**Frame for a light 5-inch FPV freestyle quadcopter**

**Who and why**
- Flying schools and clubs own fleets of acrobatic quadcopters, flown through video goggles, and repair them themselves. They crash often, so repairs must be quick and cheap.
- About 1,000 frames a year, supplied with digital video gear fitted.

**Must carry**
- Four 2004 motors with 5-inch propellers, 6.5 N thrust each. Mounting: M2 screws on a 12 mm circle.
- 160 g of flight gear (motors, propellers, flight board, pack). The pack, up to 75 g, is strapped on and loads the frame with 8 N at full throttle.
- Flight board: M3 on a 20 mm square, or M2 on 25.5 mm.
- Camera: 20 mm wide, two M2 threads a side, 5.8 mm apart.
- Video unit: 32.5 x 30.5 x 14.5 mm, M1.6 threads underneath on a 25.5 mm square.
- Antenna: 57 mm tall, 3.6 mm stem, two leads leaving its foot, bend radius 5 mm or more.
- Camera, video unit and antenna weigh 39 g together.

**Targets**
- Flying mass under 250 g, the registration limit.
- Fits a case of 220 x 180 x 80 mm, propellers off.
- Propellers clear each other and the body by 2 mm, seen from above.
- Camera sets from level to 30 degrees up with a hand tool, and holds in flight.
- Lens glass stays behind the frame's front edge at every setting.
- Memory card and USB-C socket usable without dismantling.
- Damage at one motor position is repaired in ten minutes, soldering excepted, leaving the other three motors wired.

**Environment**
- Outdoors, dust and damp grass, 0 to 40 °C.

**Cost**
- Frame with hardware, without electronics: 25 euros to make.
- The piece that breaks most often: under 2 euros.

---

**1. What the brief leaves for the frame**

The mass limit leaves 250 − 160 − 39 = 51 g for structure and hardware. The main flight load is 6.5 N upward at each motor. At full throttle the thrust is 26 N / 0.25 kg = 104 N per kg, so the 75 g pack presses with about 8 N. Crashes have no set load. The brief asks for cheap repair, and that shapes the layout.

**2. A wide X, set by the case and the camera**

A 5-inch propeller has a radius of 63.5 mm. The camera is 20 mm wide and needs a wall on each side, so the motors must stand well out from the centre line. I put them 106 mm from the centre at 50.5° to the body's long axis, which gives 164 mm across and 135 mm fore and aft. Propellers one behind the other then clear by 135 − 127 = 8 mm.

A square X with the same 164 mm across would be about 193 mm long over its tips, too long for the 180 mm case. The wide X measures about 196 x 162 mm.

**3. Four loose arms between two plates**

A one-piece lower frame saves screws, but one broken arm then means unsoldering all four motors. I use separate arms, clamped between a bottom plate and a cross-shaped middle plate.

- Each arm has two M3 screws from below, at 14.2 and 32.2 mm from the centre. The outer one runs into a standoff, the inner one into a press nut in the middle plate.
- The four roots butt at the centre with 0.04 mm between them, so an arm can't swing about its screws.
- The arm is flat and the same on both faces. Turned over it serves the other side, so the fleet stocks one spare.

**4. Phenolic laminate, and what it costs in stiffness**

Carbon laminate is about five times as strong and eight times as stiff at similar weight, but the sheet costs far more. With a 2-euro spare and a 25-euro frame, I choose phenolic laminate for all plates and arms. It also doesn't conduct, so it neither shades the antenna nor shorts a board.

The arm is 4 mm thick and tapers from about 8 to 6 mm wide:

- Stress across the outer screw hole: 6.5 N x 73.8 mm / (5.2 x 4² / 6) = 35 MPa, against roughly 100 MPa in bending. The hole's edge sees about twice that, 70 MPa, which leaves room for steady thrust but doesn't settle fatigue.
- Deflection beyond the clamp: 6.5 x 69.6³ / (3 x 7,000 x 39) = 2.7 mm.
- With some 20 g at its end, the arm rings near 55 Hz.

At 3 mm the stress would be 62 MPa and the deflection over 6 mm. At 5 mm the four arms would gain almost 5 g, which the mass budget can't give.

**5. Decks and bays**

The flight board sits ahead of the centre and the video unit behind it, both on the 1.5 mm bottom plate. The top plate, also 1.5 mm, carries the pack. Its two waists, about 24 mm wide, take the straps. Bending was checked at the rear waist, where windows leave 14.8 mm of width: 4 N x 17.2 mm / (14.8 x 1.5² / 6) = 12 MPa.

Standoffs of 14 mm on the middle plate put the top plate 20 mm above the bottom plate (4 + 2 + 14). The 14.5 mm video unit, on 1.5 mm spacers, has 4 mm above it. The same 20 mm suits the camera's width, so one long standoff serves at the tail and twice across the camera cage.

The video unit's left side stays open between the decks for the card and the USB-C socket.

**6. A camera cage that locks without brackets**

Each side of the camera has two 1.5 mm plates. The inner camera plate drops a tab into a slot in the bottom plate. The outer cage plate has a jaw that slides onto the bottom plate's front edge. Once two cross standoffs tie them together, neither can leave the way it came. Brackets would add mass and screws.

- The cage plates' shoulders stand 0.2 mm above the standoffs, so the top plate springs down on them and takes out the rattle.
- A nose blow goes into the bottom plate's edge and the ends of the top plate's pockets. On the lower edge alone, 100 N over two faces of 1.5 x 1.5 mm is 22 MPa. The tabs have 0.3 mm of room behind them, which keeps the blow off their necks.

**7. Camera setting**

A pivot with a curved slot would give tilt only. Two parallel slots a side give tilt and 4.5 mm of reach with the same four M2 screws. If each screw clamps with 100 N, friction holds about 4 x 100 x 0.15 x 2.9 = 174 N mm. The 8.3 g camera, with its weight 5 mm off the pivot, asks for about 4 N mm at full throttle.

**8. Antenna**

Standing on the top plate, the antenna would reach 27 + 57 = 84 mm, too high for the case. Its foot therefore goes down between the decks, behind the tail standoff, and its top comes to 68 mm. A holder on that standoff carries the foot and guides the leads round a 5 mm bend. Two cable ties draw stem and standoff together.

**9. Making**

- Arms, decks and cage: drilled and routed from sheet. At 1,000 frames a year this needs no dedicated tooling. Inside corners are rounded for the cutter, and corners that must bear flat get 0.6 mm reliefs.
- Sheet for the cage and bottom plate is gauged before cutting, because jaws and tab slots have only 0.1 mm of play.
- Antenna holder: printed in PA12, since a mould wouldn't pay at this volume.
- Bought: four 14 mm and three 20 mm aluminium standoffs, four stainless press nuts, 18 anodised aluminium M3 screws, M2 and M1.6 screws, nylon spacers and ties. In steel the M3 screws would weigh 12.8 g instead of 4.6 g and put the aircraft at about 258 g.

**10. Leads**

- The camera lead bows inside the cage to allow for travel, then runs under the top plate to the video unit.
- The antenna leads leave the holder to the right and rise to the unit's rear.
- The six-core harness loops behind the tail and along the right flank to the flight board.

**11. Assembly**

1. Press the nuts into the middle plate.
2. Screw the camera between its plates and drop their tabs into the bottom plate.
3. Push on the cage plates from the front. Fit the cross standoffs, holding the camera plates forward while tightening.
4. Lay the bottom plate in a nest that holds the outer arm screws up. Drop on the arms, then the middle plate.
5. Drive the inner screws and run on the short standoffs.
6. Fit the video unit, tail standoff and antenna holder. Plug in the leads.
7. Close the top plate with five screws.
8. Lay the antenna in its saddle, tie it, and set the camera.

To change an arm, take out its two screws from below and draw it out endways. A nut on the flight board's rear screw at arm level has to come off first. A rear arm passes the video unit's corner with less than 0.1 mm to spare, so that unit's screws may need slackening.

**12. Check against the brief**

| Target | Verdict |
|---|---|
| Motors, boards, video gear | Met: the given hole patterns and widths are there; each motor is held by two opposite screws |
| 6.5 N thrust, 8 N pack | Steady load met by calculation in the arm (70 MPa at the hole's edge) and the top plate (12 MPa), against roughly 100 MPa. Fatigue isn't shown: before release arms must be tested under repeated thrust, and widened at the hole if they crack, with the added mass saved elsewhere. The plates that clamp the arms' roots are to be tested |
| Under 250 g | Not shown: the estimate passes by only 0.5 g, and only if the given 160 g covers the pack's straps and the screws of motors and flight board, which the frame's sum leaves out. The buyer has still to be asked; if it doesn't cover them, the frame must be lightened to make room for them. Plates and arms 38.9 g, M3 screws 4.6 g and the other hardware 7.0 g make a frame of 50.5 g, and 50.5 + 39 + 160 = 249.5 g. Arm sheet 0.1 mm too thick uses that up, so before release the first frame must be weighed and come under 51 g, and the first aircraft, ready to fly with straps and all screws, under 250 g. With each new batch of arm sheet a frame must be weighed again |
| Case 220 x 180 x 80 mm | Met: about 196 x 162 x 68 mm |
| Propeller clearance 2 mm | Met: 2.7 mm at the lower cage screw heads |
| Camera level to 30° | Met: 5° down to 35° up, once the camera is 0.6 mm back in its slots |
| Camera holds in flight | To be tested |
| Glass behind front edge | Met: about 0.7 mm inside the nose curve with the camera fully forward. The lips of its hood then stand outside the curve, by about 1 mm below and 2.4 mm above |
| Card and USB-C | Met, but only a right-angle USB plug fits; a straight one meets the rear left arm |
| Ten-minute repair | To be tested |
| Dust, damp, 0 to 40 °C | To be tested: cut phenolic edges take up water |
| 25 euros; 2-euro spare | Not costed. Phenolic sheet, routing and one arm for four places serve it, but the whole frame and the spare arm must be priced before release |

Weak spots I accept:

- Phenolic bears the steady thrust but not a hard crash. Arms will break, and schools must stock them.
- The cage's fit depends on sheet thickness.
- Aluminium M3 screws cost more than steel ones, and their sockets wear sooner.

One I don't accept: the 55 Hz arm resonance may trouble the flight controller's tuning, and an oscillating aircraft can escape its pilot and cut someone. Before release it must be flown over empty ground with everyone well clear, from a low hover up through the whole throttle range; if it can't be tuned steady, the arms must be carbon laminate. Those must be insulated from the wiring, add about 2 g (a tenth of the four arms' 19 g) and may break the 2-euro limit. The frame would then weigh 50.5 + 2 = 52.5 g, so where to save at least 1.5 g has still to be worked out.

The model doesn't have this change: its arms are phenolic laminate.

design.py (build123d, millimetres) builds the pieces and their assembly, and ends with product, the parts list, where each made piece names the folder of its shop programs. Its other words: bodies: what moves as one, the first standing still; joins: how the copies of a body hold; joints: a tree, each at 0 in the pose drawn; after: joints that move first; holds_by: the pair that keeps a setting, or hand, or load; flexible: thin and springy; stops: copies that meet at the end of a range; cables: drawn only; order: each copy with the way it comes from, and how far; show: about six seconds of the product at work; in_place: wound, tied or threaded where it sits; carries: the load of its use; yearly: how many are made in a year; spec: the ratings, loads, sizes and flows of such a product; turn: leaves its place by turning; tools: tool points with their payload. Part 1 of 2:

FILE: design.py
"""Light 5-inch FPV freestyle quadcopter frame, fitted with a digital camera, video unit and antenna.

The nose points to -x and the aircraft's left is -y. Heights count from the skids of the camera cage.
The frame rests on these skids and on the head of the tail screw, with its nose up by less than a degree.
"""
import functools
import math

from build123d import *


# Sheets and decks
PLATE_T = 1.5                           # bottom, top, cage and camera plates
MID_T = 2
ARM_T = 4
SHORT_STANDOFF = 14
LONG_STANDOFF = ARM_T + MID_T + SHORT_STANDOFF
BOTTOM_Z = 4                            # underside of each deck
ARM_Z = BOTTOM_Z + PLATE_T
MID_Z = ARM_Z + ARM_T
STANDOFF_Z = MID_Z + MID_T
TOP_Z = STANDOFF_Z + SHORT_STANDOFF
CORNER_R = 0.8                          # least inside radius of the thin plates, but for the reliefs
BLEND_R = 1.5                           # where a lobe meets an edge
PUSH = 0.04                             # the pockets between the decks' springy prongs are so much narrower than the cage
SLIP = 0.1                              # play of the stiff jaws, tabs and steps on the bottom plate, which go on by hand
RELIEF_R = 0.6                          # in the corners of these, so that their ends bear flat
M3, M2, M16 = 3, 2, 1.6
M3_HOLE, M2_HOLE, M16_HOLE = 3.2, 2.2, 1.8
LEAD_IN = 0.3

# Arms, measured along each from the middle of the frame
ARM_ANGLE = 50.5                        # from the body's long axis
NUT_R, STANDOFF_R, MOTOR_R, TIP_R = 14.2, 32.2, 106, 123.5
NUT_LOBE, STANDOFF_LOBE = 3.9, 4.2
ROOT_PLAY = 0.02                        # each root's flank to the middle planes
MOTOR_CIRCLE, MOTOR_BORE = 12, 6        # 2004 outrunner: M2 screws on a 12 mm circle
MOTOR_HOLE_ANGLES = (0, 45, 180, 225)   # two opposite screws hold a motor; either pair serves
TIP_HOLE = 2
SHANK = [(STANDOFF_R, 4.1, 0), (96, 3.1, 14)]
MOTOR_EAR_R = 2.2
PAD = [(103, 5.2, 10), (111.3, 6.7, MOTOR_EAR_R), (113.6, 3.9, 4), (126, 2, 2), (126, -2, 2), (100.8, -6.7, MOTOR_EAR_R), (98.1, -3.1, 5)]
WAIST_OUT, WAIST_IN = 2.9, 3.5          # half widths of a root, toward the body's side and toward its ends
STACK_RELIEF_Y, STACK_RELIEF_R = 10.4, 4   # room for the flight board's rear screws and their nuts
CROTCH_R = 3                            # between the legs of the middle plate, fore and aft

# Flight board: M3 screws on a 20 x 20 square, or M2 on a 25.5 x 25.5 square set on its corner
STACK_X, STACK_PITCH = -9.8, 20
WHOOP_X, WHOOP_PITCH = -6.9, 25.5
WHOOP_REACH = WHOOP_PITCH / math.sqrt(2)
EAR_R = 2.6

# Tail
TAIL_X = 54.8
ANTENNA_X, FORK_D = 60.2, 3.9
VIDEO_X = 32.6
VIDEO_L, VIDEO_W, VIDEO_H, VIDEO_R = 32.5, 30.5, 14.5, 2.5
VIDEO_PITCH, BAY_PITCH = 25.5, 20       # the tail bay's holes: M1.6 for this video unit, M2 for smaller ones
VIDEO_EAR_R = 2.4                       # round the video unit's holes, under its corners
SPACER_D, SPACER_BORE, SPACER_H = 4, 1.7, 1.5
VIDEO_Z = ARM_Z + SPACER_H

# Camera cage, in x and z
CAGE_GAP = LONG_STANDOFF                # takes a camera 20 wide
CAMERA_PLATE_Y = CAGE_GAP / 2           # inner face of each plate
CAGE_PLATE_Y = CAMERA_PLATE_Y + PLATE_T
CROSS_TOP, CROSS_LOW = (-56.1, 35.3), (-65.4, 8.4)
CROSS_LOBE = 3.5
SKID_X = -41.8                          # where the cage plates touch the floor
NOSE_CENTRE, NOSE_R = (-42.6, 15.1), 26.5
STOP_X = -38.5                          # the bottom plate's front edge: the cage plates butt on it, and it takes a blow on the nose
CAGE_TAIL_X = -26.4                     # butts on the end of the top plate's pocket
SHOULDER_X = -22.8                      # end of the shoulder under the top plate
PRELOAD = 0.2                           # the shoulder stands so much higher than the standoffs, and the deck screws spring the top plate over it
TAB_X, TAB_L, TAB_ROOM = -32, 5, 0.3    # the camera plate's tab in the bottom plate, and the room behind it, which keeps a blow off its neck
CAMERA_AT, CAMERA_TILT = (-56.2, 21), 15
CAMERA_SCREW_PITCH = 5.8
CAMERA_TRAVEL = (-0.4, 4.1)             # along the slots
CAMERA_SWING, CAMERA_FREE = 20, 0.6     # each way until the hood meets a cross standoff, once its screws stand so far back in the slots
SLOT_PITCH, SLOT_W, SLOT_FROM, SLOT_TO = 5.6, 2.4, -0.3, 4
SEAT_W, SEAT_DEPTH = 4.3, 0.55          # flat seat under the screw heads

# Standoffs and screws
STANDOFF_D, STANDOFF_CHAMFER = 5, 0.2
STANDOFF_CORE, STANDOFF_THREAD = 2.5, 6
KNURL_TEETH, KNURL_L, KNURL_DEPTH, KNURL_FLANK = 16, 2.8, 0.08, 70   # diamonds round the standoff; their length, height and flanks' lean
KNURL_END = 0.4                         # plain at each end
HEAD_D, HEAD_H, HEAD_FLAT, HEAD_RIM, HEAD_CROWN = 5.5, 2.6, 3, 0.3, 2.9
SOCKET_AF, SOCKET_DEPTH = 2, 1.6
WAFER_D, WAFER_H = 3.8, 0.5
M16_HEAD = 3                            # of the video unit's own screws
DECK_SCREW_L, CAGE_SCREW_L, ROOT_SCREW_L, ARM_SCREW_L = 6, 8, 9, 12
CAMERA_SCREW_L, VIDEO_SCREW_L = 4, 6
NUT_AF, NUT_H, NUT_TURN = 5.5, 1.5, -20
NUT_SHANK_L, NUT_HOLE, NUT_KNURL = 1.8, 4.2, 4.6
NUT_SHANK_D = 4.3

# Outlines as corners (x, y, radius); those of the decks are the right half, from the nose to the tail
POCKET_X, POCKET_Y, PRONG_Y = CAGE_TAIL_X - PUSH, CAMERA_PLATE_Y + PUSH / 2, CAGE_PLATE_Y + PLATE_T - PUSH / 2
JAW_LOW, JAW_HIGH, SHOULDER_Z = BOTTOM_Z - SLIP, ARM_Z, TOP_Z + PRELOAD
STEP_X, TAB_FRONT, TAB_REAR = STOP_X - SLIP, TAB_X - TAB_L / 2, TAB_X + TAB_L / 2
TAIL_END = [(53, 10, 2), (54, 6, 2)]
TOP_EDGE = [(-30.4, 2, 1.5), (-29, 4.5, 1.2), (-33.6, 7.3, 3), (-33.9, POCKET_Y, 0.4), (POCKET_X, POCKET_Y, CORNER_R),
            (POCKET_X, PRONG_Y, 0), (-38.3, PRONG_Y, 0.3), (-38.3, 14.2, 0.5), (-25.6, 18.3, 2), (-23.3, 24, 0),
            (-17, 25.6, 0), (-5.8, 12.1, 3), (6.6, 12.1, 3), (17.4, 25, 0), (24.5, 25.5, 0), (25.5, 14.2, 2), (28, 11.9, 2), (42, 11.9, 20), *TAIL_END,
            (57.5, 3.8, 2), (59.6, 2.8, 0.5), (59.6, 1, 0)]
TOP_WINDOWS = [
    [(-27.6, 0, 0.8), (-21, -8.8, 0.8), (-21, 8.8, 0.8)],
    [(13.9, -6.6, 1.6), (18.4, -6.6, 1.6), (16.6, 0, 14), (18.4, 6.6, 1.6), (13.9, 6.6, 1.6)],
    [(19.4, 0, 5), (20.8, -4, 0.8), (26.6, 0, 0.8), (20.8, 4, 0.8)],
    [(43.2, 0, 0.8), (49, -4.3, 0.8), (50.2, 0, 5), (49, 4.3, 0.8)]]
TOP_WINDOW_PAIRS = [
    [(-17.7, 2.9, 1), (-6, 2.9, 0.9), (-14.2, 13.2, 1), (-17.7, 8.3, 2)],
    [(24, 6.3, 0.8), (29, 1.8, 2), (40.5, 1.8, 2), (45.7, 6.3, 0.8)]]
BOTTOM_EDGE = [(-29.3, 2, 1.5), (-27.9, 4.2, 1.2), (-33, 4.8, 4), (STOP_X, 7.1, 2), (STOP_X, PRONG_Y, 0),
               (-41.5, PRONG_Y, 0.5), (-41.5, 14, 0.4), (-33, 16.2, 10), (-24.8, 18.4, 2), (-22.5, 24, 0),
               (-17, 25.4, 0), (-12, 19.2, 2), (-7.5, 18.6, 0), (-6.6, 17, 0), (-5.6, 12.6, 1.5), (-2, 13.6, 3), (7.6, 14.1, 4), (17.2, 25.4, 0), (23.3, 22.8, 0),
               (17, 15.1, 1.5), (22, 15.1, VIDEO_EAR_R), (27.5, 10.3, 4), (37, 10.3, 6), (45.3, 15.7, VIDEO_EAR_R), *TAIL_END, (58.5, 3, 2)]
BOTTOM_WINDOW = [(-20.8, 0, 3), (-21.8, 3, 2), (-19.8, 6.3, 3), (-15.5, 8.6, 3), (-11, 7.3, 1.5), (-5, 0, 1.5)]
BAY_WINDOW = [(25, -6, 2), (39, -6, 2), (39, 6, 2), (25, 6, 2)]
CABLE_HOLE_AT, CABLE_HOLE = (15, 6.7), 4.6
CAGE_EDGE = [(-56, 37.8, 0), (CAGE_TAIL_X, 28, 0.6), (CAGE_TAIL_X, SHOULDER_Z, 0), (SHOULDER_X, SHOULDER_Z, 0.3), (SHOULDER_X, 23, 1), (CAGE_TAIL_X, 21, 2),
             (-32.5, 21, 3), (-36.2, 10.8, 1), (-34.4, 9.3, 1), (-34.6, JAW_HIGH, 0.5), (STOP_X, JAW_HIGH, 0), (STOP_X, JAW_LOW, 0), (-33.4, JAW_LOW, 0.5),
             (-33.4, 3.1, 0.3), (-39.5, -0.9, 12), (-66, 5.7, 0)]
CAGE_WINDOW = [(-55.9, 30.8, 1), (-60.6, 25.5, 10), (-63.8, 17.5, 12), (-62.3, 11, 0.9), (-45, 6.9, 1.5), (-40.3, 22.6, 1.5)]
CAMERA_PLATE_EDGE = [(-56, 37.6, 0), (-27, 23, 0.8), (-27, 21, 0.8), (-32.8, 21, 3), (-36.7, 9.6, 1.5), (TAB_REAR, 9.6, 2.5),
                     (TAB_REAR, BOTTOM_Z, 0.3), (TAB_FRONT, BOTTOM_Z, 0.3), (TAB_FRONT, ARM_Z, 0), (STEP_X, ARM_Z, 0), (STEP_X, 2.5, 2),
                     (-41.7, 0, 2), (-66, 5.7, 0)]
CAMERA_PLATE_WINDOWS = [
    [(-55.9, 30.8, 1), (-61.2, 24.2, 0.8), (-59.3, 23.4, 0.8), (-57.2, 27.3, 2.5), (-48.4, 24.8, 2.5), (-47.3, 22, 0.9), (-42.5, 23.8, 0.8)],
    [(-62.6, 20.7, 0.8), (-63.6, 16, 8), (-62.3, 11, 0.9), (-47.2, 7.4, 1.2), (-50, 13.8, 1), (-52.5, 13.5, 2), (-61, 15.9, 2), (-60.7, 20.2, 0.8)],
    [(-48, 17, 0.8), (-44.4, 9.6, 1.2), (-41.2, 19.5, 0.8)]]

# Antenna holder and its two cable ties
HOLDER_WALL, HOLDER_PLAY, HOLDER_RING_H = 1, 0.4, 4   # its play on the standoff, round the tail and between the decks
SADDLE_W = 3                            # between standoff and stem
GUTTER_W, GUTTER_FLOOR, GUTTER_PLAY, GUTTER_RISE = 2.4, 1.5, 0.05, 40   # takes the two leads side by side, and ends so many degrees up their second bend
TIE_W, TIE_T, TIE_HEAD = 1.8, 0.8, (3.6, 2.6, 3.4)   # head: along the strap, outward and across
TIE_LOW_Z, TIE_HIGH_Z = 12.1, 21.7

# Bought camera, along its axis
CAMERA_H, CAMERA_R, CAMERA_FRONT, CAMERA_SEAM, CAMERA_BACK = 19.5, 5.5, -3, 4.5, 8
RING_D, RING_FRONT = 19, -7
BEZEL_D, BEZEL_FRONT, HOOD_FRONT, HOOD_V = 18.2, -10, -11.5, 7.5
GLASS_D, GLASS_X, GLASS_APEX = 13, -8, -10.5
BAFFLES = [(15.8, -9.5), (15.2, -9)]    # bore and front of each
LENS_BACK, BARREL_D, SENSOR_ROOM_X, SENSOR_BOARD, SENSOR = -5, 10, 2, 17, (10, 8)
SENSOR_CHIPS = [(0, 0, 9, 2.5), (3, 4.5, 3, 2.5), (-3, -4.5, 4, 3)]
CAMERA_THREAD_L, CAMERA_LEAD_D = 4, 2
CASE_WALL, BOARD_T, CHIP_H = 0.8, 0.8, 1

# Bought video unit, from the middle of its underside
VIDEO_WALL, VIDEO_THREAD_L, CASE_SCREW_SEAT = 1.2, 4.5, 0.6
CASE_SCREW_L, CASE_THREAD_L = 2, 2.8
CLAMP_X, CLAMP, CLAMP_PITCH = 13.8, (3.6, 14), 10                                   # cover over the antenna's sockets
BEVEL_L, BEVEL_W, BEVEL_H, LABEL = 17, 3.2, 2.5, (20, 18)
VENTS, VENT_PITCH, VENT_X, VENT_Z, VENT_L, VENT_W, VENT_ANGLE = 8, 2.4, 0.3, 9.7, 3.6, 1, 132
RIBS, RIB_PITCH, RIB_Z, RIB_L, RIB_W, RIB_DEPTH, RIB_FIELD_W = 10, 2.5, 8, 10, 1.1, 0.6, 21
SEAM_X, SEAM_Z, SEAM_W = 11.7, (7.5, 12.8), 0.25                                    # round the corner posts
BASE_INSET, LIP_L = 0.5, 10                                                         # the base stands back from the case, but for a lip under the socket
CARD_AT, CARD, BUTTON_AT, BUTTON_D, LAMP_AT = (1.7, 6.9), (12, 1.4), (-9, 3.6), 1.6, (-1.4, 3.3)
# USB-C receptacle. It lies level with the rear left arm's upper face, 15.5 from its edge, and takes a right-angle plug
USB_X, USB_Z, USB_W, USB_H, USB_L, USB_WALL, USB_TONGUE = 5.5, 2.5, 8.9, 3.2, 7, 0.3, (6.7, 0.7)
USB_PROUD = 0.2
LEAD_Z, COAX_Y, COAX_D = 10, (4.5, 7.5), 1.1
PLUG_Y, PLUG_Z, PLUG_W, PLUG_H, PLUG_L = 7.4, 6.3, 6.6, 2.4, 4
RADIO_Z = 7.6
PROCESSOR_CHIPS = [(-4, 2, 13, 13, -3.2), (8, 4, 7, 10, -1), (1.7, -8, 13, 11, 1.6), (-6, 5, 9, 9, 1)]   # processor, memory, card holder, converter
RADIO_CHIPS = [(-2, 0, 16, 18, 3.5), (12.5, COAX_Y[0], 2.6, 2.6, 2.6), (12.5, COAX_Y[1], 2.6, 2.6, 2.6), (-13, 0, 2.5, 9, 2.6)]   # shield can and lead sockets

# Bought antenna
STEM_D, STEM_BORE, STEM_Z, COLLAR_D, COLLAR_H = 3.6, 2.4, 11.1, 6, 3
RADOME_D, RADOME_TOP_D, RADOME_Z, RADOME_H, RADOME_FLOOR, RADOME_CROWN = 17.2, 16.3, 48.6, 19.7, 1.2, 1.7
RADOME_ROOM, ELEMENT_H = 14, 15
GROOVE_W, GROOVE_L, GROOVE_DEPTH, GROOVE_ANGLE = 2.6, 5.5, 0.7, 212

# Leads
LEAD_BEND = 5                           # radius of the antenna's leads
CAMERA_LEAD_BOW, CAMERA_LEAD_RIB = 6, (-13, 1.5, 24.2)
RISER_Y = 12.5                          # where the antenna's leads rise inside the harness loop
CORE_D, CORE_PITCH = 0.9, 1
HARNESS_REAR, HARNESS_SAG, LOOP_STEP = 72, 3.5, 1.6
LOOP_Y = 14.5                           # the harness keeps 3 clear of the propeller's disc
HARNESS_Y, HARNESS_Z, HARNESS_END = 15.8, 12.5, 8   # along the video unit's right flank

# Loads of flight
THRUST_N, PACK_N = 6.5, 8               # one 2004 motor with a 5-inch propeller; a 75 g pack at full throttle

SIDES = (-1, 1)
CORNERS = [(-1, -1), (-1, 1), (1, 1), (1, -1)]
LOW = (Align.CENTER, Align.CENTER, Align.MIN)
HIGH = (Align.CENTER, Align.CENTER, Align.MAX)


def on_arms(r):
    """The four places at r along the arms: front left, front right, rear right, rear left."""
    a = math.radians(ARM_ANGLE)
    return [(i * r * math.cos(a), j * r * math.sin(a)) for i, j in CORNERS]


def square(x, pitch):
    return [(x + i * pitch / 2, j * pitch / 2) for i, j in CORNERS]


def flipped(corners):
    return [(x, -y, r) for x, y, r in reversed(corners)]


def both_halves(half):
    """A half outline, closed by its mirror image."""
    return half + flipped([corner for corner in half if corner[1]])


def rounded(corners):
    """A face through corners (x, y, radius)."""
    with BuildSketch(mode=Mode.PRIVATE) as face:
        Polygon(*[(x, y) for x, y, _ in corners], align=None)
        for x, y, r in corners:
            if r:
                fillet(face.vertices().sort_by_distance((x, y, 0))[0], r)
    return face.sketch


def inside_corners(face):
    """The sharp inside corners of a face's outer edge."""
    edges, found = face.outer_wire().edges(), []
    for vertex in face.outer_wire().vertices():
        p = Vector(vertex)
        a, b = [e % 0 if (e @ 0 - p).length < 1e-5 else -(e % 1) for e in edges if min((e @ t - p).length for t in (0, 1)) < 1e-5]
        if (a + b).length > 0.02 and not face.is_inside(p + (a + b).normalized() * 0.05):
            found.append(vertex)
    return found


def along_slots(u, v):
    """A place in the cage, u back along the camera's slots and v up across them."""
    a = math.radians(CAMERA_TILT)
    return (CAMERA_AT[0] + u * math.cos(a) + v * math.sin(a), CAMERA_AT[1] - u * math.sin(a) + v * math.cos(a))


SLOT_CENTRES = [along_slots((SLOT_FROM + SLOT_TO) / 2, s * SLOT_PITCH / 2) for s in SIDES]
STACK_HOLES = square(STACK_X, STACK_PITCH)
WHOOP_HOLES = [(WHOOP_X + s * WHOOP_REACH, 0) for s in SIDES] + [(WHOOP_X, s * WHOOP_REACH) for s in SIDES]
BAY_HOLES, VIDEO_HOLES = square(VIDEO_X, BAY_PITCH), square(VIDEO_X, VIDEO_PITCH)
TOP_SCREWS = on_arms(STANDOFF_R) + [(TAIL_X, 0)]
BOTTOM_HOLES = [(VIDEO_HOLES, M16_HOLE), (WHOOP_HOLES + BAY_HOLES, M2_HOLE), (STACK_HOLES + TOP_SCREWS + on_arms(NUT_R), M3_HOLE),
                ([(CABLE_HOLE_AT[0], s * CABLE_HOLE_AT[1]) for s in SIDES], CABLE_HOLE)]
CASE_SCREWS = [(x, y, VIDEO_H - CASE_SCREW_SEAT) for x, y in square(0, VIDEO_PITCH) + [(CLAMP_X, s * CLAMP_PITCH / 2) for s in SIDES]]
CAMERA_THREADS = [(0, s * CAMERA_PLATE_Y, v * CAMERA_SCREW_PITCH / 2) for s, v in CORNERS]
MOTOR_HOLES = [(MOTOR_R + MOTOR_CIRCLE / 2 * math.cos(math.radians(a)), MOTOR_CIRCLE / 2 * math.sin(math.radians(a))) for a in MOTOR_HOLE_ANGLES]


def make_arm():
    """Lies along +x from the frame's middle; +y is the side toward the body's flank. Turned over, it is the other hand."""
    a = math.radians(ARM_ANGLE)
    apex = (ROOT_PLAY * (math.cos(a) + math.sin(a)), ROOT_PLAY * (math.cos(a) - math.sin(a)))
    root_out = (apex[0] + (NUT_LOBE - apex[1]) * math.tan(a), NUT_LOBE)
    root_in = (apex[0] + (WAIST_IN + apex[1]) / math.tan(a), -WAIST_IN)
    with BuildPart() as arm:
        with BuildSketch() as plan:
            # The four roots butt against each other
            add(rounded([(*apex, 0.5), (*root_out, 0), (NUT_R - 4, WAIST_OUT, 0), (NUT_R, WAIST_IN, 0), (STANDOFF_R - 2, WAIST_OUT - 0.1, 0), *SHANK, *PAD,
                         (STANDOFF_R, -SHANK[0][1], 0), (STANDOFF_R - 2, -WAIST_IN, 0), (*root_in, 1)]))
            with Locations((STACK_RELIEF_Y * math.sin(a), STACK_RELIEF_Y * math.cos(a))):
                Circle(STACK_RELIEF_R, mode=Mode.SUBTRACT)
            with Locations((NUT_R, 0)):
                Circle(NUT_LOBE)
            with Locations((STANDOFF_R, 0)):
                Circle(STANDOFF_LOBE)
            fillet(inside_corners(plan.face()), BLEND_R)
            with Locations((NUT_R, 0), (STANDOFF_R, 0)):
                Circle(M3_HOLE / 2, mode=Mode.SUBTRACT)
            with Locations(*MOTOR_HOLES):
                Circle(M2_HOLE / 2, mode=Mode.SUBTRACT)
            with Locations((MOTOR_R, 0)):
                Circle(MOTOR_BORE / 2, mode=Mode.SUBTRACT)
            with Locations((TIP_R, 0)):
                Circle(TIP_HOLE / 2, mode=Mode.SUBTRACT)
        extrude(amount=ARM_T)
        # Lead-ins for the clamp screws and the motor's shaft; the small holes keep their full rims
        rims = [e for f in arm.faces().filter_by(Axis.Z) for w in f.inner_wires() for e in w.edges()]
        chamfer([e for e in rims if e.radius > M3 / 2], LEAD_IN)
    return arm.part


def make_bottom_plate():
    with BuildPart() as plate:
        with BuildSketch() as plan:
            add(rounded(both_halves(BOTTOM_EDGE)))
            with Locations(*on_arms(STANDOFF_R)):
                Circle(STANDOFF_LOBE)
            with Locations(*WHOOP_HOLES):
                Circle(EAR_R)
            with Locations(*[(STOP_X - RELIEF_R, s * PRONG_Y) for s in SIDES]):
                Circle(RELIEF_R, mode=Mode.SUBTRACT)
            fillet(inside_corners(plan.face()), BLEND_R)
            add([rounded(both_halves(BOTTOM_WINDOW)), rounded(BAY_WINDOW)], mode=Mode.SUBTRACT)
            # Slots for the camera plates' tabs, with reliefs across both ends
            with Locations(*[(TAB_X + TAB_ROOM / 2, s * (CAMERA_PLATE_Y + PLATE_T / 2)) for s in SIDES]):
                Rectangle(TAB_L + TAB_ROOM, PLATE_T + SLIP, mode=Mode.SUBTRACT)
                with GridLocations(TAB_L + TAB_ROOM - 2 * RELIEF_R, PLATE_T + SLIP, 2, 2):
                    Circle(RELIEF_R, mode=Mode.SUBTRACT)
        extrude(amount=PLATE_T)
        for places, d in BOTTOM_HOLES:
            with Locations(*places):
                Hole(d / 2)
    return plate.part


def make_middle_plate():
    """The cross that lies on the arms' roots and carries the press nuts."""
    a = math.radians(ARM_ANGLE)
    leg = [(r * math.cos(a) - v * math.sin(a), r * math.sin(a) + v * math.cos(a), 0)
           for r, v in ((NUT_R, WAIST_IN), (STANDOFF_R - 2, WAIST_OUT - 0.1), (STANDOFF_R - 2, -WAIST_IN))]
    rear = [(0, WAIST_IN / math.cos(a) + 1, 0), *leg, (WAIST_IN / math.sin(a), 0, CROTCH_R)]
    with BuildPart() as plate:
        with BuildSketch() as plan:
            add(rounded(both_halves([(-x, y, r) for x, y, r in rear[:0:-1]] + rear)))
            with Locations(*[(0, s * STACK_RELIEF_Y) for s in SIDES]):
                Circle(STACK_RELIEF_R, mode=Mode.SUBTRACT)
            with Locations(*on_arms(NUT_R)):
                Circle(NUT_LOBE)
            with Locations(*on_arms(STANDOFF_R)):
                Circle(STANDOFF_LOBE)
            fillet(inside_corners(plan.face()), BLEND_R)
        extrude(amount=MID_T)
        with Locations(*on_arms(STANDOFF_R)):
            Hole(M3_HOLE / 2)
        with Locations(*[(x, y, MID_T) for x, y in on_arms(NUT_R)]):
            CounterSinkHole(NUT_HOLE / 2, NUT_HOLE / 2 + LEAD_IN, counter_sink_angle=90)
    return plate.part


def make_top_plate():
    with BuildPart() as plate:
        with BuildSketch() as plan:
            add(rounded(both_halves(TOP_EDGE)))
            with Locations(*on_arms(STANDOFF_R)):
                Circle(STANDOFF_LOBE)
            # The fork in which the antenna's stem stands
            with Locations((ANTENNA_X, 0)):
                Circle(FORK_D / 2, mode=Mode.SUBTRACT)
            with Locations(*[(POCKET_X - RELIEF_R, s * PRONG_Y) for s in SIDES]):
                Circle(RELIEF_R, mode=Mode.SUBTRACT)
            fillet(inside_corners(plan.face()), BLEND_R)
            add([rounded(w) for w in TOP_WINDOWS + TOP_WINDOW_PAIRS + [flipped(w) for w in TOP_WINDOW_PAIRS]], mode=Mode.SUBTRACT)
        extrude(amount=PLATE_T)
        with Locations(*TOP_SCREWS):
            Hole(M3_HOLE / 2)
    return plate.part


def cage_profile(edge):
    """The curved nose and the two lobes that cage plates and camera plates share, ahead of the given edge."""
    with BuildSketch(mode=Mode.PRIVATE) as nose:
        with Locations(NOSE_CENTRE):
            Circle(NOSE_R)
        Polygon(edge[0][:2], (NOSE_CENTRE[0] - 2 * NOSE_R, edge[0][1]), (NOSE_CENTRE[0] - 2 * NOSE_R, CROSS_LOW[1]), CROSS_LOW, edge[-1][:2], NOSE_CENTRE, align=None, mode=Mode.INTERSECT)
    with BuildSketch(mode=Mode.PRIVATE) as profile:
        add([nose.sketch, rounded(edge)])
        with Locations(CROSS_TOP, CROSS_LOW):
            Circle(CROSS_LOBE)
        fillet([corner for corner in inside_corners(profile.face()) if corner.X < NOSE_CENTRE[0]], BLEND_R)
    return profile.sketch


def make_cage_plate():
    """Drawn flat: its y is the height above the skid. Its jaw is pushed on the bottom plate from the front, and the top plate presses on its shoulder.

    That pressure tips the cage back until its tail is hard on the top plate and the camera plate's tab hard on the front of its slot.
    """
    with BuildPart() as plate:
        with BuildSketch():
            add(cage_profile(CAGE_EDGE))
            with Locations((STOP_X + RELIEF_R, JAW_LOW), (STOP_X + RELIEF_R, JAW_HIGH), (CAGE_TAIL_X + RELIEF_R, SHOULDER_Z)):
                Circle(RELIEF_R, mode=Mode.SUBTRACT)
            add(rounded(CAGE_WINDOW), mode=Mode.SUBTRACT)
        extrude(amount=PLATE_T)
        with Locations(CROSS_TOP, CROSS_LOW):
            Hole(M3_HOLE / 2)
    return plate.part


def make_camera_plate_left():
    """Drawn flat, with its outer face up. Its tab drops into the bottom plate and keeps the cage from sliding off; its step backs up the cage plate in a blow."""
    with BuildPart() as plate:
        with BuildSketch():
            add(cage_profile(CAMERA_PLATE_EDGE))
            with Locations((STEP_X + RELIEF_R, ARM_Z), (TAB_FRONT - RELIEF_R, ARM_Z)):
                Circle(RELIEF_R, mode=Mode.SUBTRACT)
            add([rounded(w) for w in CAMERA_PLATE_WINDOWS], mode=Mode.SUBTRACT)
            with Locations(*SLOT_CENTRES):
                SlotCenterToCenter(SLOT_TO - SLOT_FROM, SLOT_W, rotation=-CAMERA_TILT, mode=Mode.SUBTRACT)
        extrude(amount=PLATE_T)
        with BuildSketch(Plane.XY.offset(PLATE_T - SEAT_DEPTH)):
            with Locations(*SLOT_CENTRES):
                SlotCenterToCenter(SLOT_TO - SLOT_FROM, SEAT_W, rotation=-CAMERA_TILT)
        extrude(amount=SEAT_DEPTH, taper=-45, mode=Mode.SUBTRACT)
        with Locations(CROSS_TOP, CROSS_LOW):
            Hole(M3_HOLE / 2)
    return plate.part


def make_camera_plate_right():
    left = make_camera_plate_left()
    with BuildPart() as plate:
        add(mirror(left, Plane.YZ, mode=Mode.PRIVATE))
    return plate.part


def make_antenna_holder():
    """Stands on the bottom plate, ringed on the tail standoff. The antenna's stem lies in its saddle and stands on the mouth of its gutter, which guards the leads"""
    reach, seat, bore = ANTENNA_X - TAIL_X, STEM_Z - ARM_Z, STANDOFF_D + HOLDER_PLAY
    bed, half = COAX_D / 2 + GUTTER_PLAY, GUTTER_W / 2 + HOLDER_WALL
    with BuildPart() as holder:
        with BuildLine(Plane.YZ.offset(reach)) as run:
            down = JernArc((0, seat), (0, -1), LEAD_BEND, 90)
            level = Line(down @ 1, down @ 1 + (RISER_Y - 2 * LEAD_BEND, 0))
            JernArc(level @ 1, (1, 0), LEAD_BEND, GUTTER_RISE)
        with BuildSketch(Plane(origin=(reach, 0, seat))):
            add(rounded([(-half, -bed - GUTTER_FLOOR, GUTTER_FLOOR), (half, -bed - GUTTER_FLOOR, GUTTER_FLOOR), (half, STEM_D / 2, 0), (-half, STEM_D / 2, 0)]))
            with Locations((0, -bed)):
                Rectangle(GUTTER_W, STEM_D, align=(Align.CENTER, Align.MIN), mode=Mode.SUBTRACT)
        sweep(path=run.wire())
        # Room for the tip of the bottom plate
        with BuildSketch():
            with Locations((HOLDER_PLAY - TAIL_X, 0)):
                add(rounded(both_halves(BOTTOM_EDGE)))
        extrude(amount=-PLATE_T, mode=Mode.SUBTRACT)
        # The ring's play lies ahead of the standoff, so that the saddle bears on it
        with Locations((-HOLDER_PLAY / 2, 0)):
            Cylinder(bore / 2 + HOLDER_WALL, HOLDER_RING_H, align=LOW)
        with BuildSketch():
            Rectangle(reach - GUTTER_W / 2, SADDLE_W, align=(Align.MIN, Align.CENTER))
        extrude(amount=LONG_STANDOFF - HOLDER_PLAY)
        with Locations((reach, 0, seat)):
            Cylinder(STEM_D / 2, LONG_STANDOFF, align=LOW, mode=Mode.SUBTRACT)
        with Locations(Plane(origin=(-HOLDER_PLAY / 2, 0, 0), z_dir=(0, 0, -1))):
            CounterSinkHole(bore / 2, bore / 2 + LEAD_IN, depth=LONG_STANDOFF, counter_sink_angle=90)
    return holder.part


# Bought fasteners

def standoff(length):
    """Round aluminium standoff with a diamond knurl, tapped M3 from both ends."""
    rows = round(2 * length / KNURL_L) - 1
    pitch, width = (length - 2 * KNURL_END) / (rows + 1), math.pi * (STANDOFF_D - 5 * KNURL_DEPTH) / KNURL_TEETH
    with BuildPart(mode=Mode.PRIVATE) as diamond:
        with BuildSketch(Plane.YZ.offset(STANDOFF_D / 2 - 1.6 * KNURL_DEPTH)):
            Polygon((width / 2, 0), (0, 0.95 * pitch), (-width / 2, 0), (0, -0.95 * pitch), align=None)
        extrude(amount=1.8 * KNURL_DEPTH, taper=KNURL_FLANK)
        Cylinder(STANDOFF_D / 2, 2 * KNURL_L, mode=Mode.INTERSECT)
    with BuildPart() as post:
        Cylinder(STANDOFF_D / 2, length, align=LOW)
        chamfer(post.edges().filter_by(GeomType.CIRCLE), STANDOFF_CHAMFER)
        with BuildSketch(Plane.XY.offset(KNURL_END)):
            Circle(STANDOFF_D)
            Circle(STANDOFF_D / 2 - KNURL_DEPTH, mode=Mode.SUBTRACT)
        extrude(amount=length - 2 * KNURL_END, mode=Mode.SUBTRACT)
        Hole(STANDOFF_CORE / 2)
        with Locations(Plane.XY.offset(length), Plane(origin=(0, 0, 0), z_dir=(0, 0, -1))):
            CounterSinkHole(M3 / 2, M3 / 2 + STANDOFF_CHAMFER / 2, depth=STANDOFF_THREAD, counter_sink_angle=90)
        with Locations(*[Pos(0, 0, KNURL_END + (row + 1) * pitch) * Rot(0, 0, 360 * (k + row / 2) / KNURL_TEETH) for row in range(rows) for k in range(KNURL_TEETH)]):
            add(diamond.part, clean=False)
    return post.part


def make_short_standoff():
    return standoff(SHORT_STANDOFF)


def make_long_standoff():
    return standoff(LONG_STANDOFF)


def make_video_spacer():
    with BuildPart() as spacer:
        Cylinder(SPACER_D / 2, SPACER_H, align=LOW)
        Hole(SPACER_BORE / 2)
        chamfer(spacer.edges().filter_by(GeomType.CIRCLE), LEAD_IN / 2)
    return spacer.part


def tie_loop(grow):
    """What a strap encloses round the tail standoff and the antenna's stem."""
    reach, post, stem = ANTENNA_X - TAIL_X, STANDOFF_D / 2 + grow, STEM_D / 2 + grow
    lean = math.asin((post - stem) / reach)
    a, b = [(x + r * math.sin(lean), r * math.cos(lean)) for x, r in ((0, post), (reach, stem))]
    with BuildSketch(mode=Mode.PRIVATE) as loop:
        with BuildLine():
            ThreePointArc(a, (-post, 0), (a[0], -a[1]))
            Line((a[0], -a[1]), (b[0], -b[1]))
            ThreePointArc((b[0], -b[1]), (reach + stem, 0), b)
            Line(b, a)
        make_face()
    return loop.sketch


def make_antenna_tie():
    """Drawn tight, with its tail cut flush; its head lies beside the standoff, toward +y."""
    with BuildPart() as tie:
        with Locations((0, (STANDOFF_D + TIE_HEAD[1]) / 2)):
            Box(*TIE_HEAD)
        fillet(tie.edges().filter_by(Axis.Y), TIE_T)
        with BuildSketch():
            add(tie_loop(TIE_T))
            add(tie_loop(0), mode=Mode.SUBTRACT)
        extrude(amount=TIE_W / 2, both=True)
    return tie.part


def dome_screw(length):
    """M3 screw with a tall dome head and a 2 mm hexagon socket."""
    with BuildPart() as screw:
        with BuildSketch(Plane.XZ):
            with BuildLine():
                Polyline((HEAD_FLAT / 2, HEAD_H), (0, HEAD_H), (0, -length), (M3 / 2 - LEAD_IN, -length), (M3 / 2, LEAD_IN - length), (M3 / 2, 0),
                         (HEAD_D / 2, 0), (HEAD_D / 2, HEAD_RIM))
                RadiusArc((HEAD_D / 2, HEAD_RIM), (HEAD_FLAT / 2, HEAD_H), -HEAD_CROWN)
            make_face()
        revolve(axis=Axis.Z)
        with BuildSketch(Plane.XY.offset(HEAD_H)):
            RegularPolygon(SOCKET_AF / 2, 6, major_radius=False)
        extrude(amount=-SOCKET_DEPTH, mode=Mode.SUBTRACT)
    return screw.part


def cross_screw(d, length, head_d):
    """A cross-recessed screw with a thin flat head."""
    with BuildPart() as screw:
        Cylinder(d / 2, length, align=HIGH)
        chamfer(screw.edges().group_by(Axis.Z)[0], d / 10)
        Cylinder(head_d / 2, WAFER_H, align=LOW)
        fillet(screw.edges().group_by(Axis.Z)[-1], WAFER_H / 3)
        for plane in (Plane.XZ, Plane.YZ):
            with BuildSketch(plane):
                Polygon((-d / 2, WAFER_H), (d / 2, WAFER_H), (d / 8, WAFER_H - d / 2), (-d / 8, WAFER_H - d / 2), align=None)
            extrude(amount=d / 8, both=True, mode=Mode.SUBTRACT)
    return screw.part


def make_press_nut():
    with BuildPart() as nut:
        with BuildSketch():
            RegularPolygon(NUT_AF / 2, 6, major_radius=False)
        extrude(amount=NUT_H)
        Cone(NUT_AF / 2 + 2 * NUT_H, NUT_AF / 2, NUT_H, align=LOW, mode=Mode.INTERSECT)
        Cylinder(NUT_SHANK_D / 2, NUT_SHANK_L, align=HIGH)
        chamfer(nut.edges().group_by(Axis.Z)[0], LEAD_IN / 2)
        with Locations((0, 0, NUT_H)):
            CounterSinkHole(M3 / 2, M3 / 2 + LEAD_IN, counter_sink_angle=90)
    return nut.part


# The bought camera: it looks along -x, and its origin lies midway between its four side threads

def across_camera(x):
    return Plane.YZ.offset(x)


def make_camera_housing():
    with BuildPart() as housing:
        with BuildSketch(across_camera(CAMERA_FRONT)):
            RectangleRounded(CAGE_GAP, CAMERA_H, CAMERA_R)
        extrude(amount=CAMERA_SEAM - CAMERA_FRONT)
        chamfer(housing.faces().sort_by(Axis.X)[0].edges(), 0.2)
        with BuildSketch(across_camera(CAMERA_FRONT)):
            Circle(RING_D / 2)
        extrude(amount=RING_FRONT - CAMERA_FRONT)
        with BuildSketch(across_camera(CAMERA_FRONT)):
            Circle(BEZEL_D / 2)
        extrude(amount=HOOD_FRONT - CAMERA_FRONT)
        # The hood stands out above and below the lens only
        with BuildSketch(Plane.XZ):
            add(rounded([(HOOD_FRONT, -HOOD_V, 0), (BEZEL_FRONT, 2 - HOOD_V, 2), (BEZEL_FRONT, HOOD_V - 2, 2), (HOOD_FRONT, HOOD_V, 0)]))
        extrude(amount=BEZEL_D, both=True, mode=Mode.SUBTRACT)
        with BuildSketch(across_camera(GLASS_X)):
            Circle(BEZEL_D / 2 - CASE_WALL)
        extrude(amount=HOOD_FRONT - GLASS_X, mode=Mode.SUBTRACT)
        # Baffle rings step down from the hood to the glass
        for d, x in BAFFLES:
            with BuildSketch(across_camera(GLASS_X)):
                Circle(BEZEL_D / 2)
                Circle(d / 2, mode=Mode.SUBTRACT)
            extrude(amount=x - GLASS_X)
        with BuildSketch(across_camera(GLASS_X)):
            Circle(GLASS_D / 2 + CASE_WALL)
        extrude(amount=-CASE_WALL)
        with BuildSketch(across_camera(HOOD_FRONT)):
            Circle(GLASS_D / 2)
        extrude(amount=LENS_BACK - HOOD_FRONT, mode=Mode.SUBTRACT)
        with BuildSketch(across_camera(HOOD_FRONT)):
            Circle(BARREL_D / 2)
        extrude(amount=CAMERA_SEAM - HOOD_FRONT, mode=Mode.SUBTRACT)
        with BuildSketch(across_camera(SENSOR_ROOM_X)):
            RectangleRounded(SENSOR_BOARD - 2, SENSOR_BOARD - 2, CAMERA_R - 2)
        extrude(amount=CAMERA_SEAM - SENSOR_ROOM_X, mode=Mode.SUBTRACT)
        with Locations(*[Plane(origin=p, z_dir=(0, p[1], 0)) for p in CAMERA_THREADS]):
            Hole(M2 / 2, CAMERA_THREAD_L)
    return housing.part


def make_camera_back():
    with BuildPart() as back:
        with BuildSketch(across_camera(CAMERA_SEAM)):
            RectangleRounded(CAGE_GAP, CAMERA_H, CAMERA_R)
        extrude(amount=CAMERA_BACK - CAMERA_SEAM)
        chamfer(back.faces().sort_by(Axis.X)[-1].edges(), 0.5)
        with BuildSketch(across_camera(CAMERA_SEAM)):
            RectangleRounded(SENSOR_BOARD, SENSOR_BOARD, CAMERA_R - 1.5)
        extrude(amount=CAMERA_BACK - CAMERA_SEAM - CASE_WALL, mode=Mode.SUBTRACT)
        with Locations(across_camera(CAMERA_BACK)):
            Hole(CAMERA_LEAD_D / 2 + 0.1)
    return back.part


def make_camera_lens():
    with BuildPart() as lens:
        with BuildSketch():
            with BuildLine():
                Polyline((GLASS_X - CASE_WALL, GLASS_D / 2), (LENS_BACK, GLASS_D / 2), (LENS_BACK, BARREL_D / 2), (SENSOR_ROOM_X, BARREL_D / 2),
                         (SENSOR_ROOM_X, 0), (GLASS_APEX, 0))
                TangentArc((GLASS_APEX, 0), (GLASS_X - CASE_WALL, GLASS_D / 2), tangent=(0, 1))
            make_face()
        revolve(axis=Axis.X)
    return lens.part


def make_sensor_board():
    """The image sensor on its board, with the gyro and the lead's socket behind"""
    with BuildPart() as board:
        with BuildSketch(across_camera(CAMERA_SEAM)):
            RectangleRounded(SENSOR_BOARD - 0.2, SENSOR_BOARD - 0.2, CAMERA_R - 1.5)
        extrude(amount=BOARD_T)
        with BuildSketch(across_camera(CAMERA_SEAM)):
            Rectangle(*SENSOR)
        extrude(amount=-CHIP_H)
        with BuildSketch(across_camera(CAMERA_SEAM + BOARD_T)):
            for y, z, w, h in SENSOR_CHIPS:
                with Locations((y, z)):
                    Rectangle(w, h)
        extrude(amount=CHIP_H)
    return board.part


# The bought video unit: its origin is the middle of its underside

@functools.cache
def video_shell():
    """Case and base in one, before they are parted."""
    flank, front, rear = Plane.XZ.offset(VIDEO_W / 2), Plane.YZ.offset(-VIDEO_L / 2), Plane.YZ.offset(VIDEO_L / 2)
    with BuildPart(mode=Mode.PRIVATE) as shell:
        with BuildSketch():
            RectangleRounded(VIDEO_L, VIDEO_W, VIDEO_R)
        extrude(amount=VIDEO_H)
        chamfer(shell.edges().group_by(Axis.Z)[-1], LEAD_IN)
        with BuildSketch():
            RectangleRounded(VIDEO_L, VIDEO_W, VIDEO_R)
            RectangleRounded(VIDEO_L - 2 * BASE_INSET, VIDEO_W - 2 * BASE_INSET, VIDEO_R - BASE_INSET, mode=Mode.SUBTRACT)
        extrude(amount=CASE_WALL, mode=Mode.SUBTRACT)
        with BuildSketch(flank):
            with Locations((USB_X, CASE_WALL)):
                Trapezoid(LIP_L, CASE_WALL, 45, rotation=180, align=(Align.CENTER, Align.MIN))
        extrude(amount=-BASE_INSET)
        # The long upper edges are bevelled between the corner screws
        for s in SIDES:
            with BuildSketch(Plane.XY.offset(VIDEO_H - BEVEL_H)):
                with Locations((0, s * (VIDEO_W / 2 + BEVEL_W))):
                    Rectangle(BEVEL_L, 2 * BEVEL_W)
            with BuildSketch(Plane.XY.offset(VIDEO_H)):
                with Locations((0, s * VIDEO_W / 2)):
                    Rectangle(BEVEL_L + 2 * BEVEL_H, 2 * BEVEL_W)
            loft(mode=Mode.SUBTRACT)
        with BuildSketch(Plane.XY.offset(VIDEO_H)):
            RectangleRounded(*LABEL, 1)
        extrude(amount=-LEAD_IN, mode=Mode.SUBTRACT)
        with BuildSketch(Plane.XY.offset(VIDEO_H)):
            with Locations((CLAMP_X, 0)):
                RectangleRounded(*CLAMP, 1)
        extrude(amount=-CASE_SCREW_SEAT, mode=Mode.SUBTRACT)
        # The room for the boards, with a post in each corner
        with BuildSketch(Plane.XY.offset(CASE_WALL)):
            add(board_outline(0))
        extrude(amount=VIDEO_H - BEVEL_H - CASE_WALL, mode=Mode.SUBTRACT)
        # Slanted cooling slots in both flanks and in the front
        with BuildSketch(flank, Plane.XZ.offset(RIB_DEPTH - VIDEO_W / 2)):
            with Locations((VENT_X, VENT_Z)), GridLocations(VENT_PITCH, 0, VENTS, 1):
                SlotOverall(VENT_L, VENT_W, rotation=VENT_ANGLE)
        extrude(amount=-RIB_DEPTH, mode=Mode.SUBTRACT)
        with BuildSketch(front):
            with Locations((0, RIB_Z)), GridLocations(RIB_PITCH, 0, RIBS, 1):
                SlotOverall(RIB_L, RIB_W, rotation=135)
            Rectangle(RIB_FIELD_W, 2 * VIDEO_H, mode=Mode.INTERSECT)
        extrude(amount=RIB_DEPTH, mode=Mode.SUBTRACT)
        # Seams round the corner posts
        with BuildSketch(flank, Plane.XZ.offset(SEAM_W - VIDEO_W / 2)):
            for s in SIDES:
                with Locations((s * SEAM_X, sum(SEAM_Z) / 2)):
                    Rectangle(SEAM_W, SEAM_Z[1] - SEAM_Z[0])
                with Locations((s * (SEAM_X + VIDEO_L / 2) / 2, SEAM_Z[1])):
                    Rectangle(VIDEO_L / 2 - SEAM_X + SEAM_W, SEAM_W)
        extrude(amount=-SEAM_W, mode=Mode.SUBTRACT)
        # Card slot, USB-C socket, link button and lamp
        with BuildSketch(flank):
            with Locations(CARD_AT):
                RectangleRounded(*CARD, 0.4)
            with Locations((USB_X, USB_Z)):
                SlotOverall(USB_W, USB_H)
        extrude(amount=-2 * VIDEO_WALL, mode=Mode.SUBTRACT)
        with BuildSketch(flank):
            with Locations(BUTTON_AT):
                Circle(BUTTON_D / 2)
            with Locations(LAMP_AT):
                SlotOverall(2, VENT_W, rotation=VENT_ANGLE)
        extrude(amount=-RIB_DEPTH, mode=Mode.SUBTRACT)
        # Ways for the camera's lead, the antenna's leads and the harness plug
        with BuildSketch(front):
            with Locations((0, LEAD_Z)):
                Circle(CAMERA_LEAD_D / 2 + 0.1)
        extrude(amount=2 * VIDEO_WALL, mode=Mode.SUBTRACT)
        with BuildSketch(rear):
            with Locations(*[(y, LEAD_Z) for y in COAX_Y]):
                Circle(COAX_D / 2 + 0.1)
            with Locations((PLUG_Y, PLUG_Z)):
                Rectangle(PLUG_W, PLUG_H)
        extrude(amount=-2 * VIDEO_WALL, mode=Mode.SUBTRACT)
        for x, y in square(0, VIDEO_PITCH):
            with Locations(Plane(origin=(x, y, 0), z_dir=(0, 0, -1))):
                CounterBoreHole(M16 / 2, M16_HOLE / 2, CASE_WALL, VIDEO_THREAD_L)
        for x, y, z in CASE_SCREWS:
            with Locations((x, y, VIDEO_H)):
                CounterBoreHole(M16 / 2, M16_HEAD / 2 + 0.1, CASE_SCREW_SEAT, CASE_SCREW_SEAT + CASE_THREAD_L)
    return shell.part


def board_outline(play):
    with BuildSketch(mode=Mode.PRIVATE) as outline:
        Rectangle(VIDEO_L - 2 * (VIDEO_WALL + play), VIDEO_W - 2 * (VIDEO_WALL + play))
        with Locations(*square(0, VIDEO_PITCH + 2)):
            RectangleRounded(6 + 2 * play, 6 + 2 * play, 2, mode=Mode.SUBTRACT)
    return outline.sketch


def make_video_case():
    shell = video_shell()
    with BuildPart() as case:
        add(shell)
        split(bisect_by=Plane.XY.offset(CASE_WALL), keep=Keep.TOP)
    return case.part


def make_video_base():
    shell = video_shell()
    with BuildPart() as base:
        add(shell)
        split(bisect_by=Plane.XY.offset(CASE_WALL), keep=Keep.BOTTOM)
    return base.part


def video_board(z, chips):
    """A board with its chips (x, y, length, width, height); those of negative height hang under it."""
    with BuildPart() as board:
        with BuildSketch(Plane.XY.offset(z)):
            add(board_outline(0.1))
        extrude(amount=BOARD_T)
        for x, y, length, width, height in chips:
            with Locations((x, y, z + BOARD_T * (height > 0))):
                Box(length, width, abs(height), align=LOW if height > 0 else HIGH)
    return board.part


def make_usb_socket():
    with BuildPart() as socket:
        with BuildSketch(Plane.XZ):
            SlotOverall(USB_W, USB_H)
        extrude(amount=-USB_L)
        with BuildSketch(Plane.XZ):
            SlotOverall(USB_W - 2 * USB_WALL, USB_H - 2 * USB_WALL)
        extrude(amount=-USB_L, mode=Mode.SUBTRACT)
    return socket.part


def make_usb_tongue():
    with BuildPart() as tongue:
        with BuildSketch(Plane.XZ.offset(-USB_L)):
            SlotOverall(USB_W - 2 * USB_WALL, USB_H - 2 * USB_WALL)
        extrude(amount=1)
        with BuildSketch(Plane.XZ.offset(-USB_L)):
            Rectangle(*USB_TONGUE)
        extrude(amount=USB_L - 1)
    return tongue.part


def make_harness_plug():
    """Six-way plug of 1 mm pitch, with its grip rim outside the case"""
    with BuildPart() as plug:
        with BuildSketch(Plane.YZ):
            Rectangle(PLUG_W, PLUG_H)
        extrude(amount=-PLUG_L)
        with BuildSketch(Plane.YZ):
            Rectangle(PLUG_W + 1, PLUG_H)
        extrude(amount=1)
    return plug.part


# The bought antenna: its origin is the foot of its stem

def make_antenna_stem():
    with BuildPart() as stem:
        Cylinder(STEM_D / 2, RADOME_Z - STEM_Z, align=LOW)
        chamfer(stem.edges().group_by(Axis.Z)[0], LEAD_IN / 3)
        with Locations((0, 0, RADOME_Z - STEM_Z)):
            Cylinder(COLLAR_D / 2, COLLAR_H, align=HIGH)
            fillet(stem.edges().filter_by(GeomType.CIRCLE).group_by(SortBy.RADIUS)[-1].sort_by(Axis.Z)[0], 1)
            Cone(RADOME_D / 2 - RADOME_FLOOR, RADOME_D / 2, RADOME_FLOOR, align=LOW)
        Hole(STEM_BORE / 2)
    return stem.part


def make_antenna_cap():
    z = RADOME_Z - STEM_Z
    with BuildPart() as cap:
        with BuildSketch(Plane.XZ) as section:
            with BuildLine():
                Polyline((0, z + RADOME_H), (0, z + RADOME_FLOOR), (RADOME_D / 2, z + RADOME_FLOOR), (RADOME_TOP_D / 2, z + RADOME_H - RADOME_CROWN))
                TangentArc((0, z + RADOME_H), (RADOME_TOP_D / 2, z + RADOME_H - RADOME_CROWN), tangent=(1, 0))
            make_face()
            fillet(section.vertices().sort_by_distance((RADOME_TOP_D / 2, z + RADOME_H, 0))[0], 1.2)
        revolve(axis=Axis.Z)
        with Locations((0, 0, z + RADOME_FLOOR)):
            Cylinder(RADOME_ROOM / 2, RADOME_H - RADOME_FLOOR - RADOME_CROWN - CASE_WALL, align=LOW, mode=Mode.SUBTRACT)
        # The groove that marks the antenna's plane
        with BuildSketch(Plane.YZ.offset(RADOME_TOP_D / 2 - GROOVE_DEPTH)):
            with Locations((0, z + RADOME_H - RADOME_CROWN)):
                SlotOverall(2 * GROOVE_L - GROOVE_W / 2, GROOVE_W / 2, rotation=90)
        extrude(amount=2, taper=-40, mode=Mode.SUBTRACT)
    return cap.part


def make_antenna_element():
    """Two crossed boards that carry the radiators"""
    with BuildPart() as element:
        with Locations((0, 0, RADOME_Z - STEM_Z + RADOME_FLOOR)):
            for angle in (0, 90):
                Box(RADOME_ROOM - 0.4, BOARD_T, ELEMENT_H, align=LOW, rotation=(0, 0, angle))
    return element.part


CAMERA = Location((CAMERA_AT[0], 0, CAMERA_AT[1]), (0, CAMERA_TILT, 0))
VIDEO = Location((VIDEO_X, 0, VIDEO_Z))
ANTENNA = Location((ANTENNA_X, 0, STEM_Z), (0, 0, GROOVE_ANGLE))
DOWN = Rot(180, 0, 0)
REST_ANGLE = math.degrees(math.atan2(BOTTOM_Z - HEAD_H, TAIL_X + HEAD_FLAT / 2 - SKID_X))
REST = Pos(SKID_X, 0, 0) * Rot(0, REST_ANGLE, 0) * Pos(-SKID_X, 0, 0)


def arm_place(i, j):
    """Front left and rear right lie one way up; the other two are turned over."""
    turn = Rot(0, 0, math.degrees(math.atan2(j * math.sin(math.radians(ARM_ANGLE)), i * math.cos(math.radians(ARM_ANGLE)))))
    return Pos(0, 0, ARM_Z) * turn if i == j else Pos(0, 0, MID_Z) * turn * DOWN


def outward(s):
    """Turns +z toward that side of the frame."""
    return Rot(-90 * s, 0, 0)

if __name__ == "__main__":
    arm, cage_plate, short_post, long_post, nut = make_arm(), make_cage_plate(), make_short_standoff(), make_long_standoff(), make_press_nut()
    deck_screw, cage_screw, root_screw, arm_screw = [dome_screw(length) for length in (DECK_SCREW_L, CAGE_SCREW_L, ROOT_SCREW_L, ARM_SCREW_L)]
    camera_screw, video_screw = cross_screw(M2, CAMERA_SCREW_L, WAFER_D), cross_screw(M16, VIDEO_SCREW_L, WAFER_D)
    case_screw, spacer, tie = cross_screw(M16, CASE_SCREW_L, M16_HEAD), make_video_spacer(), make_antenna_tie()
    usb = VIDEO * Pos(USB_X, -VIDEO_W / 2 - USB_PROUD, USB_Z)
    assembly = Compound(children=[
        Pos(0, 0, BOTTOM_Z) * make_bottom_plate(),  # Bottom plate-1
        *[arm_place(i, j) * arm for i, j in CORNERS],  # Arm
        Pos(0, 0, MID_Z) * make_middle_plate(),  # Middle plate-1
        *[Pos(x, y, STANDOFF_Z) * Rot(0, 0, NUT_TURN) * nut for x, y in on_arms(NUT_R)],  # Press nut
        *[Pos(x, y, BOTTOM_Z) * DOWN * root_screw for x, y in on_arms(NUT_R)],  # Root screw
        *[Pos(x, y, STANDOFF_Z) * short_post for x, y in on_arms(STANDOFF_R)],  # Short standoff
        *[Pos(x, y, BOTTOM_Z) * DOWN * arm_screw for x, y in on_arms(STANDOFF_R)],  # Arm screw
        *[Pos(x, CAMERA_PLATE_Y, z) * outward(-1) * long_post for x, z in (CROSS_TOP, CROSS_LOW)],  # Long standoff
        Pos(TAIL_X, 0, ARM_Z) * long_post,  # Long standoff-3
        Pos(0, 0, TOP_Z) * make_top_plate(),  # Top plate-1
        *[Pos(x, y, TOP_Z + PLATE_T) * deck_screw for x, y in TOP_SCREWS],  # Deck screw
        Pos(TAIL_X, 0, BOTTOM_Z) * DOWN * deck_screw,  # Deck screw-6
        *[Pos(0, s * (CAGE_PLATE_Y + PLATE_T / 2) + PLATE_T / 2, 0) * outward(-1) * cage_plate for s in SIDES],  # Cage plate
        Pos(0, -CAMERA_PLATE_Y, 0) * outward(-1) * make_camera_plate_left(),  # Camera plate left-1
        Pos(0, CAMERA_PLATE_Y, 0) * Rot(0, 0, 180) * outward(-1) * make_camera_plate_right(),  # Camera plate right-1
        *[Pos(x, s * (CAGE_PLATE_Y + PLATE_T), z) * outward(s) * cage_screw for s in SIDES for x, z in (CROSS_TOP, CROSS_LOW)],  # Cage screw
        CAMERA * make_camera_housing(),  # Camera housing-1
        CAMERA * make_camera_back(),  # Camera back-1
        CAMERA * make_camera_lens(),  # Camera lens-1
        CAMERA * make_sensor_board(),  # Sensor board-1
        *[CAMERA * Pos(0, s * (CAGE_PLATE_Y - SEAT_DEPTH), v * CAMERA_SCREW_PITCH / 2) * outward(s) * camera_screw for s, v in CORNERS],  # Camera screw
        *[Pos(x, y, ARM_Z) * spacer for x, y in VIDEO_HOLES],  # Video spacer
        *[Pos(x, y, BOTTOM_Z) * DOWN * video_screw for x, y in VIDEO_HOLES],  # Video screw
        VIDEO * make_video_case(),  # Video case-1
        VIDEO * make_video_base(),  # Video base-1
        *[VIDEO * Pos(*place) * case_screw for place in CASE_SCREWS],  # Video case screw
        VIDEO * video_board(USB_Z + USB_H / 2, PROCESSOR_CHIPS),  # Processor board-1
        VIDEO * video_board(RADIO_Z, RADIO_CHIPS),  # Radio board-1
        usb * make_usb_socket(),  # USB socket-1
        usb * make_usb_tongue(),  # USB tongue-1
        VIDEO * Pos(VIDEO_L / 2, PLUG_Y, PLUG_Z) * make_harness_plug(),  # Harness plug-1
        Pos(TAIL_X, 0, ARM_Z) * make_antenna_holder(),  # Antenna holder-1
        ANTENNA * make_antenna_stem(),  # Antenna stem-1
        ANTENNA * make_antenna_cap(),  # Antenna cap-1
        ANTENNA * make_antenna_element(),  # Antenna element-1
        Pos(TAIL_X, 0, TIE_LOW_Z) * DOWN * tie,  # Antenna tie-1
        Pos(TAIL_X, 0, TIE_HIGH_Z) * tie,  # Antenna tie-2
    ])
    assembly.location = REST


def copies(name, *numbers):
    return [f"{name}-{n}" for n in (numbers or range(1, 5))]


def thread(d, pitch, start, end, male=False):
    return {"male": male, "d": d, "pitch": pitch, "from": list(start), "to": list(end)}


def screw_entry(name, finish, d, pitch, length, grams):
    return {"bought": name, "material": "aluminium 7075-T6" if d == M3 else "stainless steel 304", "finish": finish, "grams": grams,
            "threads": [thread(d, pitch, (0, 0, 0), (0, 0, -length), True)]}


def dome_entry(length, grams):
    return screw_entry(f"dome head socket screw M3x{length}, aluminium 7075-T6, anodised gold, with locking patch", "#c8a24a anodised aluminium", M3, 0.5, length, grams)


def laminate(folder):
    return {"folder": folder, "material": "phenolic laminate", "finish": "#2b2c2d plastic"}


def standoff_entry(length, grams):
    return {"bought": f"knurled round aluminium standoff M3 x {length}, female-female, outside {STANDOFF_D}, anodised grey",
            "material": "aluminium 6061-T6", "finish": "#8f9596 anodised aluminium", "grams": grams,
            "threads": [thread(M3, 0.5, (0, 0, 0), (0, 0, STANDOFF_THREAD)), thread(M3, 0.5, (0, 0, length), (0, 0, length - STANDOFF_THREAD))]}


def part_of(unit, material, finish, grams, **more):
    return {"bought": unit, "material": material, "finish": finish, "grams": grams, **more}


def at(x, y, z):
    """A place on the frame as it rests."""
    return list((REST * Pos(x, y, z)).position)


def way(x, y, z):
    return list((Rot(0, REST_ANGLE, 0) * Pos(x, y, z)).position)


def on_camera(x):
    return at(*(CAMERA * Pos(x, 0, 0)).position)


CAMERA_UNIT = "digital FPV camera 20 mm, 1/1.7 inch sensor, with coaxial lead (DJI O3 type)"
VIDEO_UNIT = "digital video transmitter 5.8 GHz, 7.4 to 26.4 V, with harness (DJI O3 Air Unit type)"
ANTENNA_UNIT = "dual-feed antenna 2.4 and 5.8 GHz, with two coaxial leads (DJI O3 type)"
CAMERA_PARTS = ["Camera housing-1", "Camera back-1", "Camera lens-1", "Sensor board-1"]
VIDEO_PARTS = ["Video case-1", "Video base-1", *copies("Video case screw", *range(1, 7)), "Processor board-1", "Radio board-1", "USB socket-1", "USB tongue-1", "Harness plug-1"]
ANTENNA_PARTS = ["Antenna stem-1", "Antenna cap-1", "Antenna element-1"]
CAGE_PLATES = copies("Cage plate", 1, 2)
SLOT_WAY = way(math.cos(math.radians(CAMERA_TILT)), 0, -math.sin(math.radians(CAMERA_TILT)))
UP, UNDER, AHEAD, AFT, LEFT, RIGHT = way(0, 0, 1), way(0, 0, -1), way(-1, 0, 0), way(1, 0, 0), [0, -1, 0], [0, 1, 0]
VIDEO_FRONT, VIDEO_REAR = VIDEO_X - VIDEO_L / 2, VIDEO_X + VIDEO_L / 2
LEAD_LEVEL = VIDEO_Z + LEAD_Z
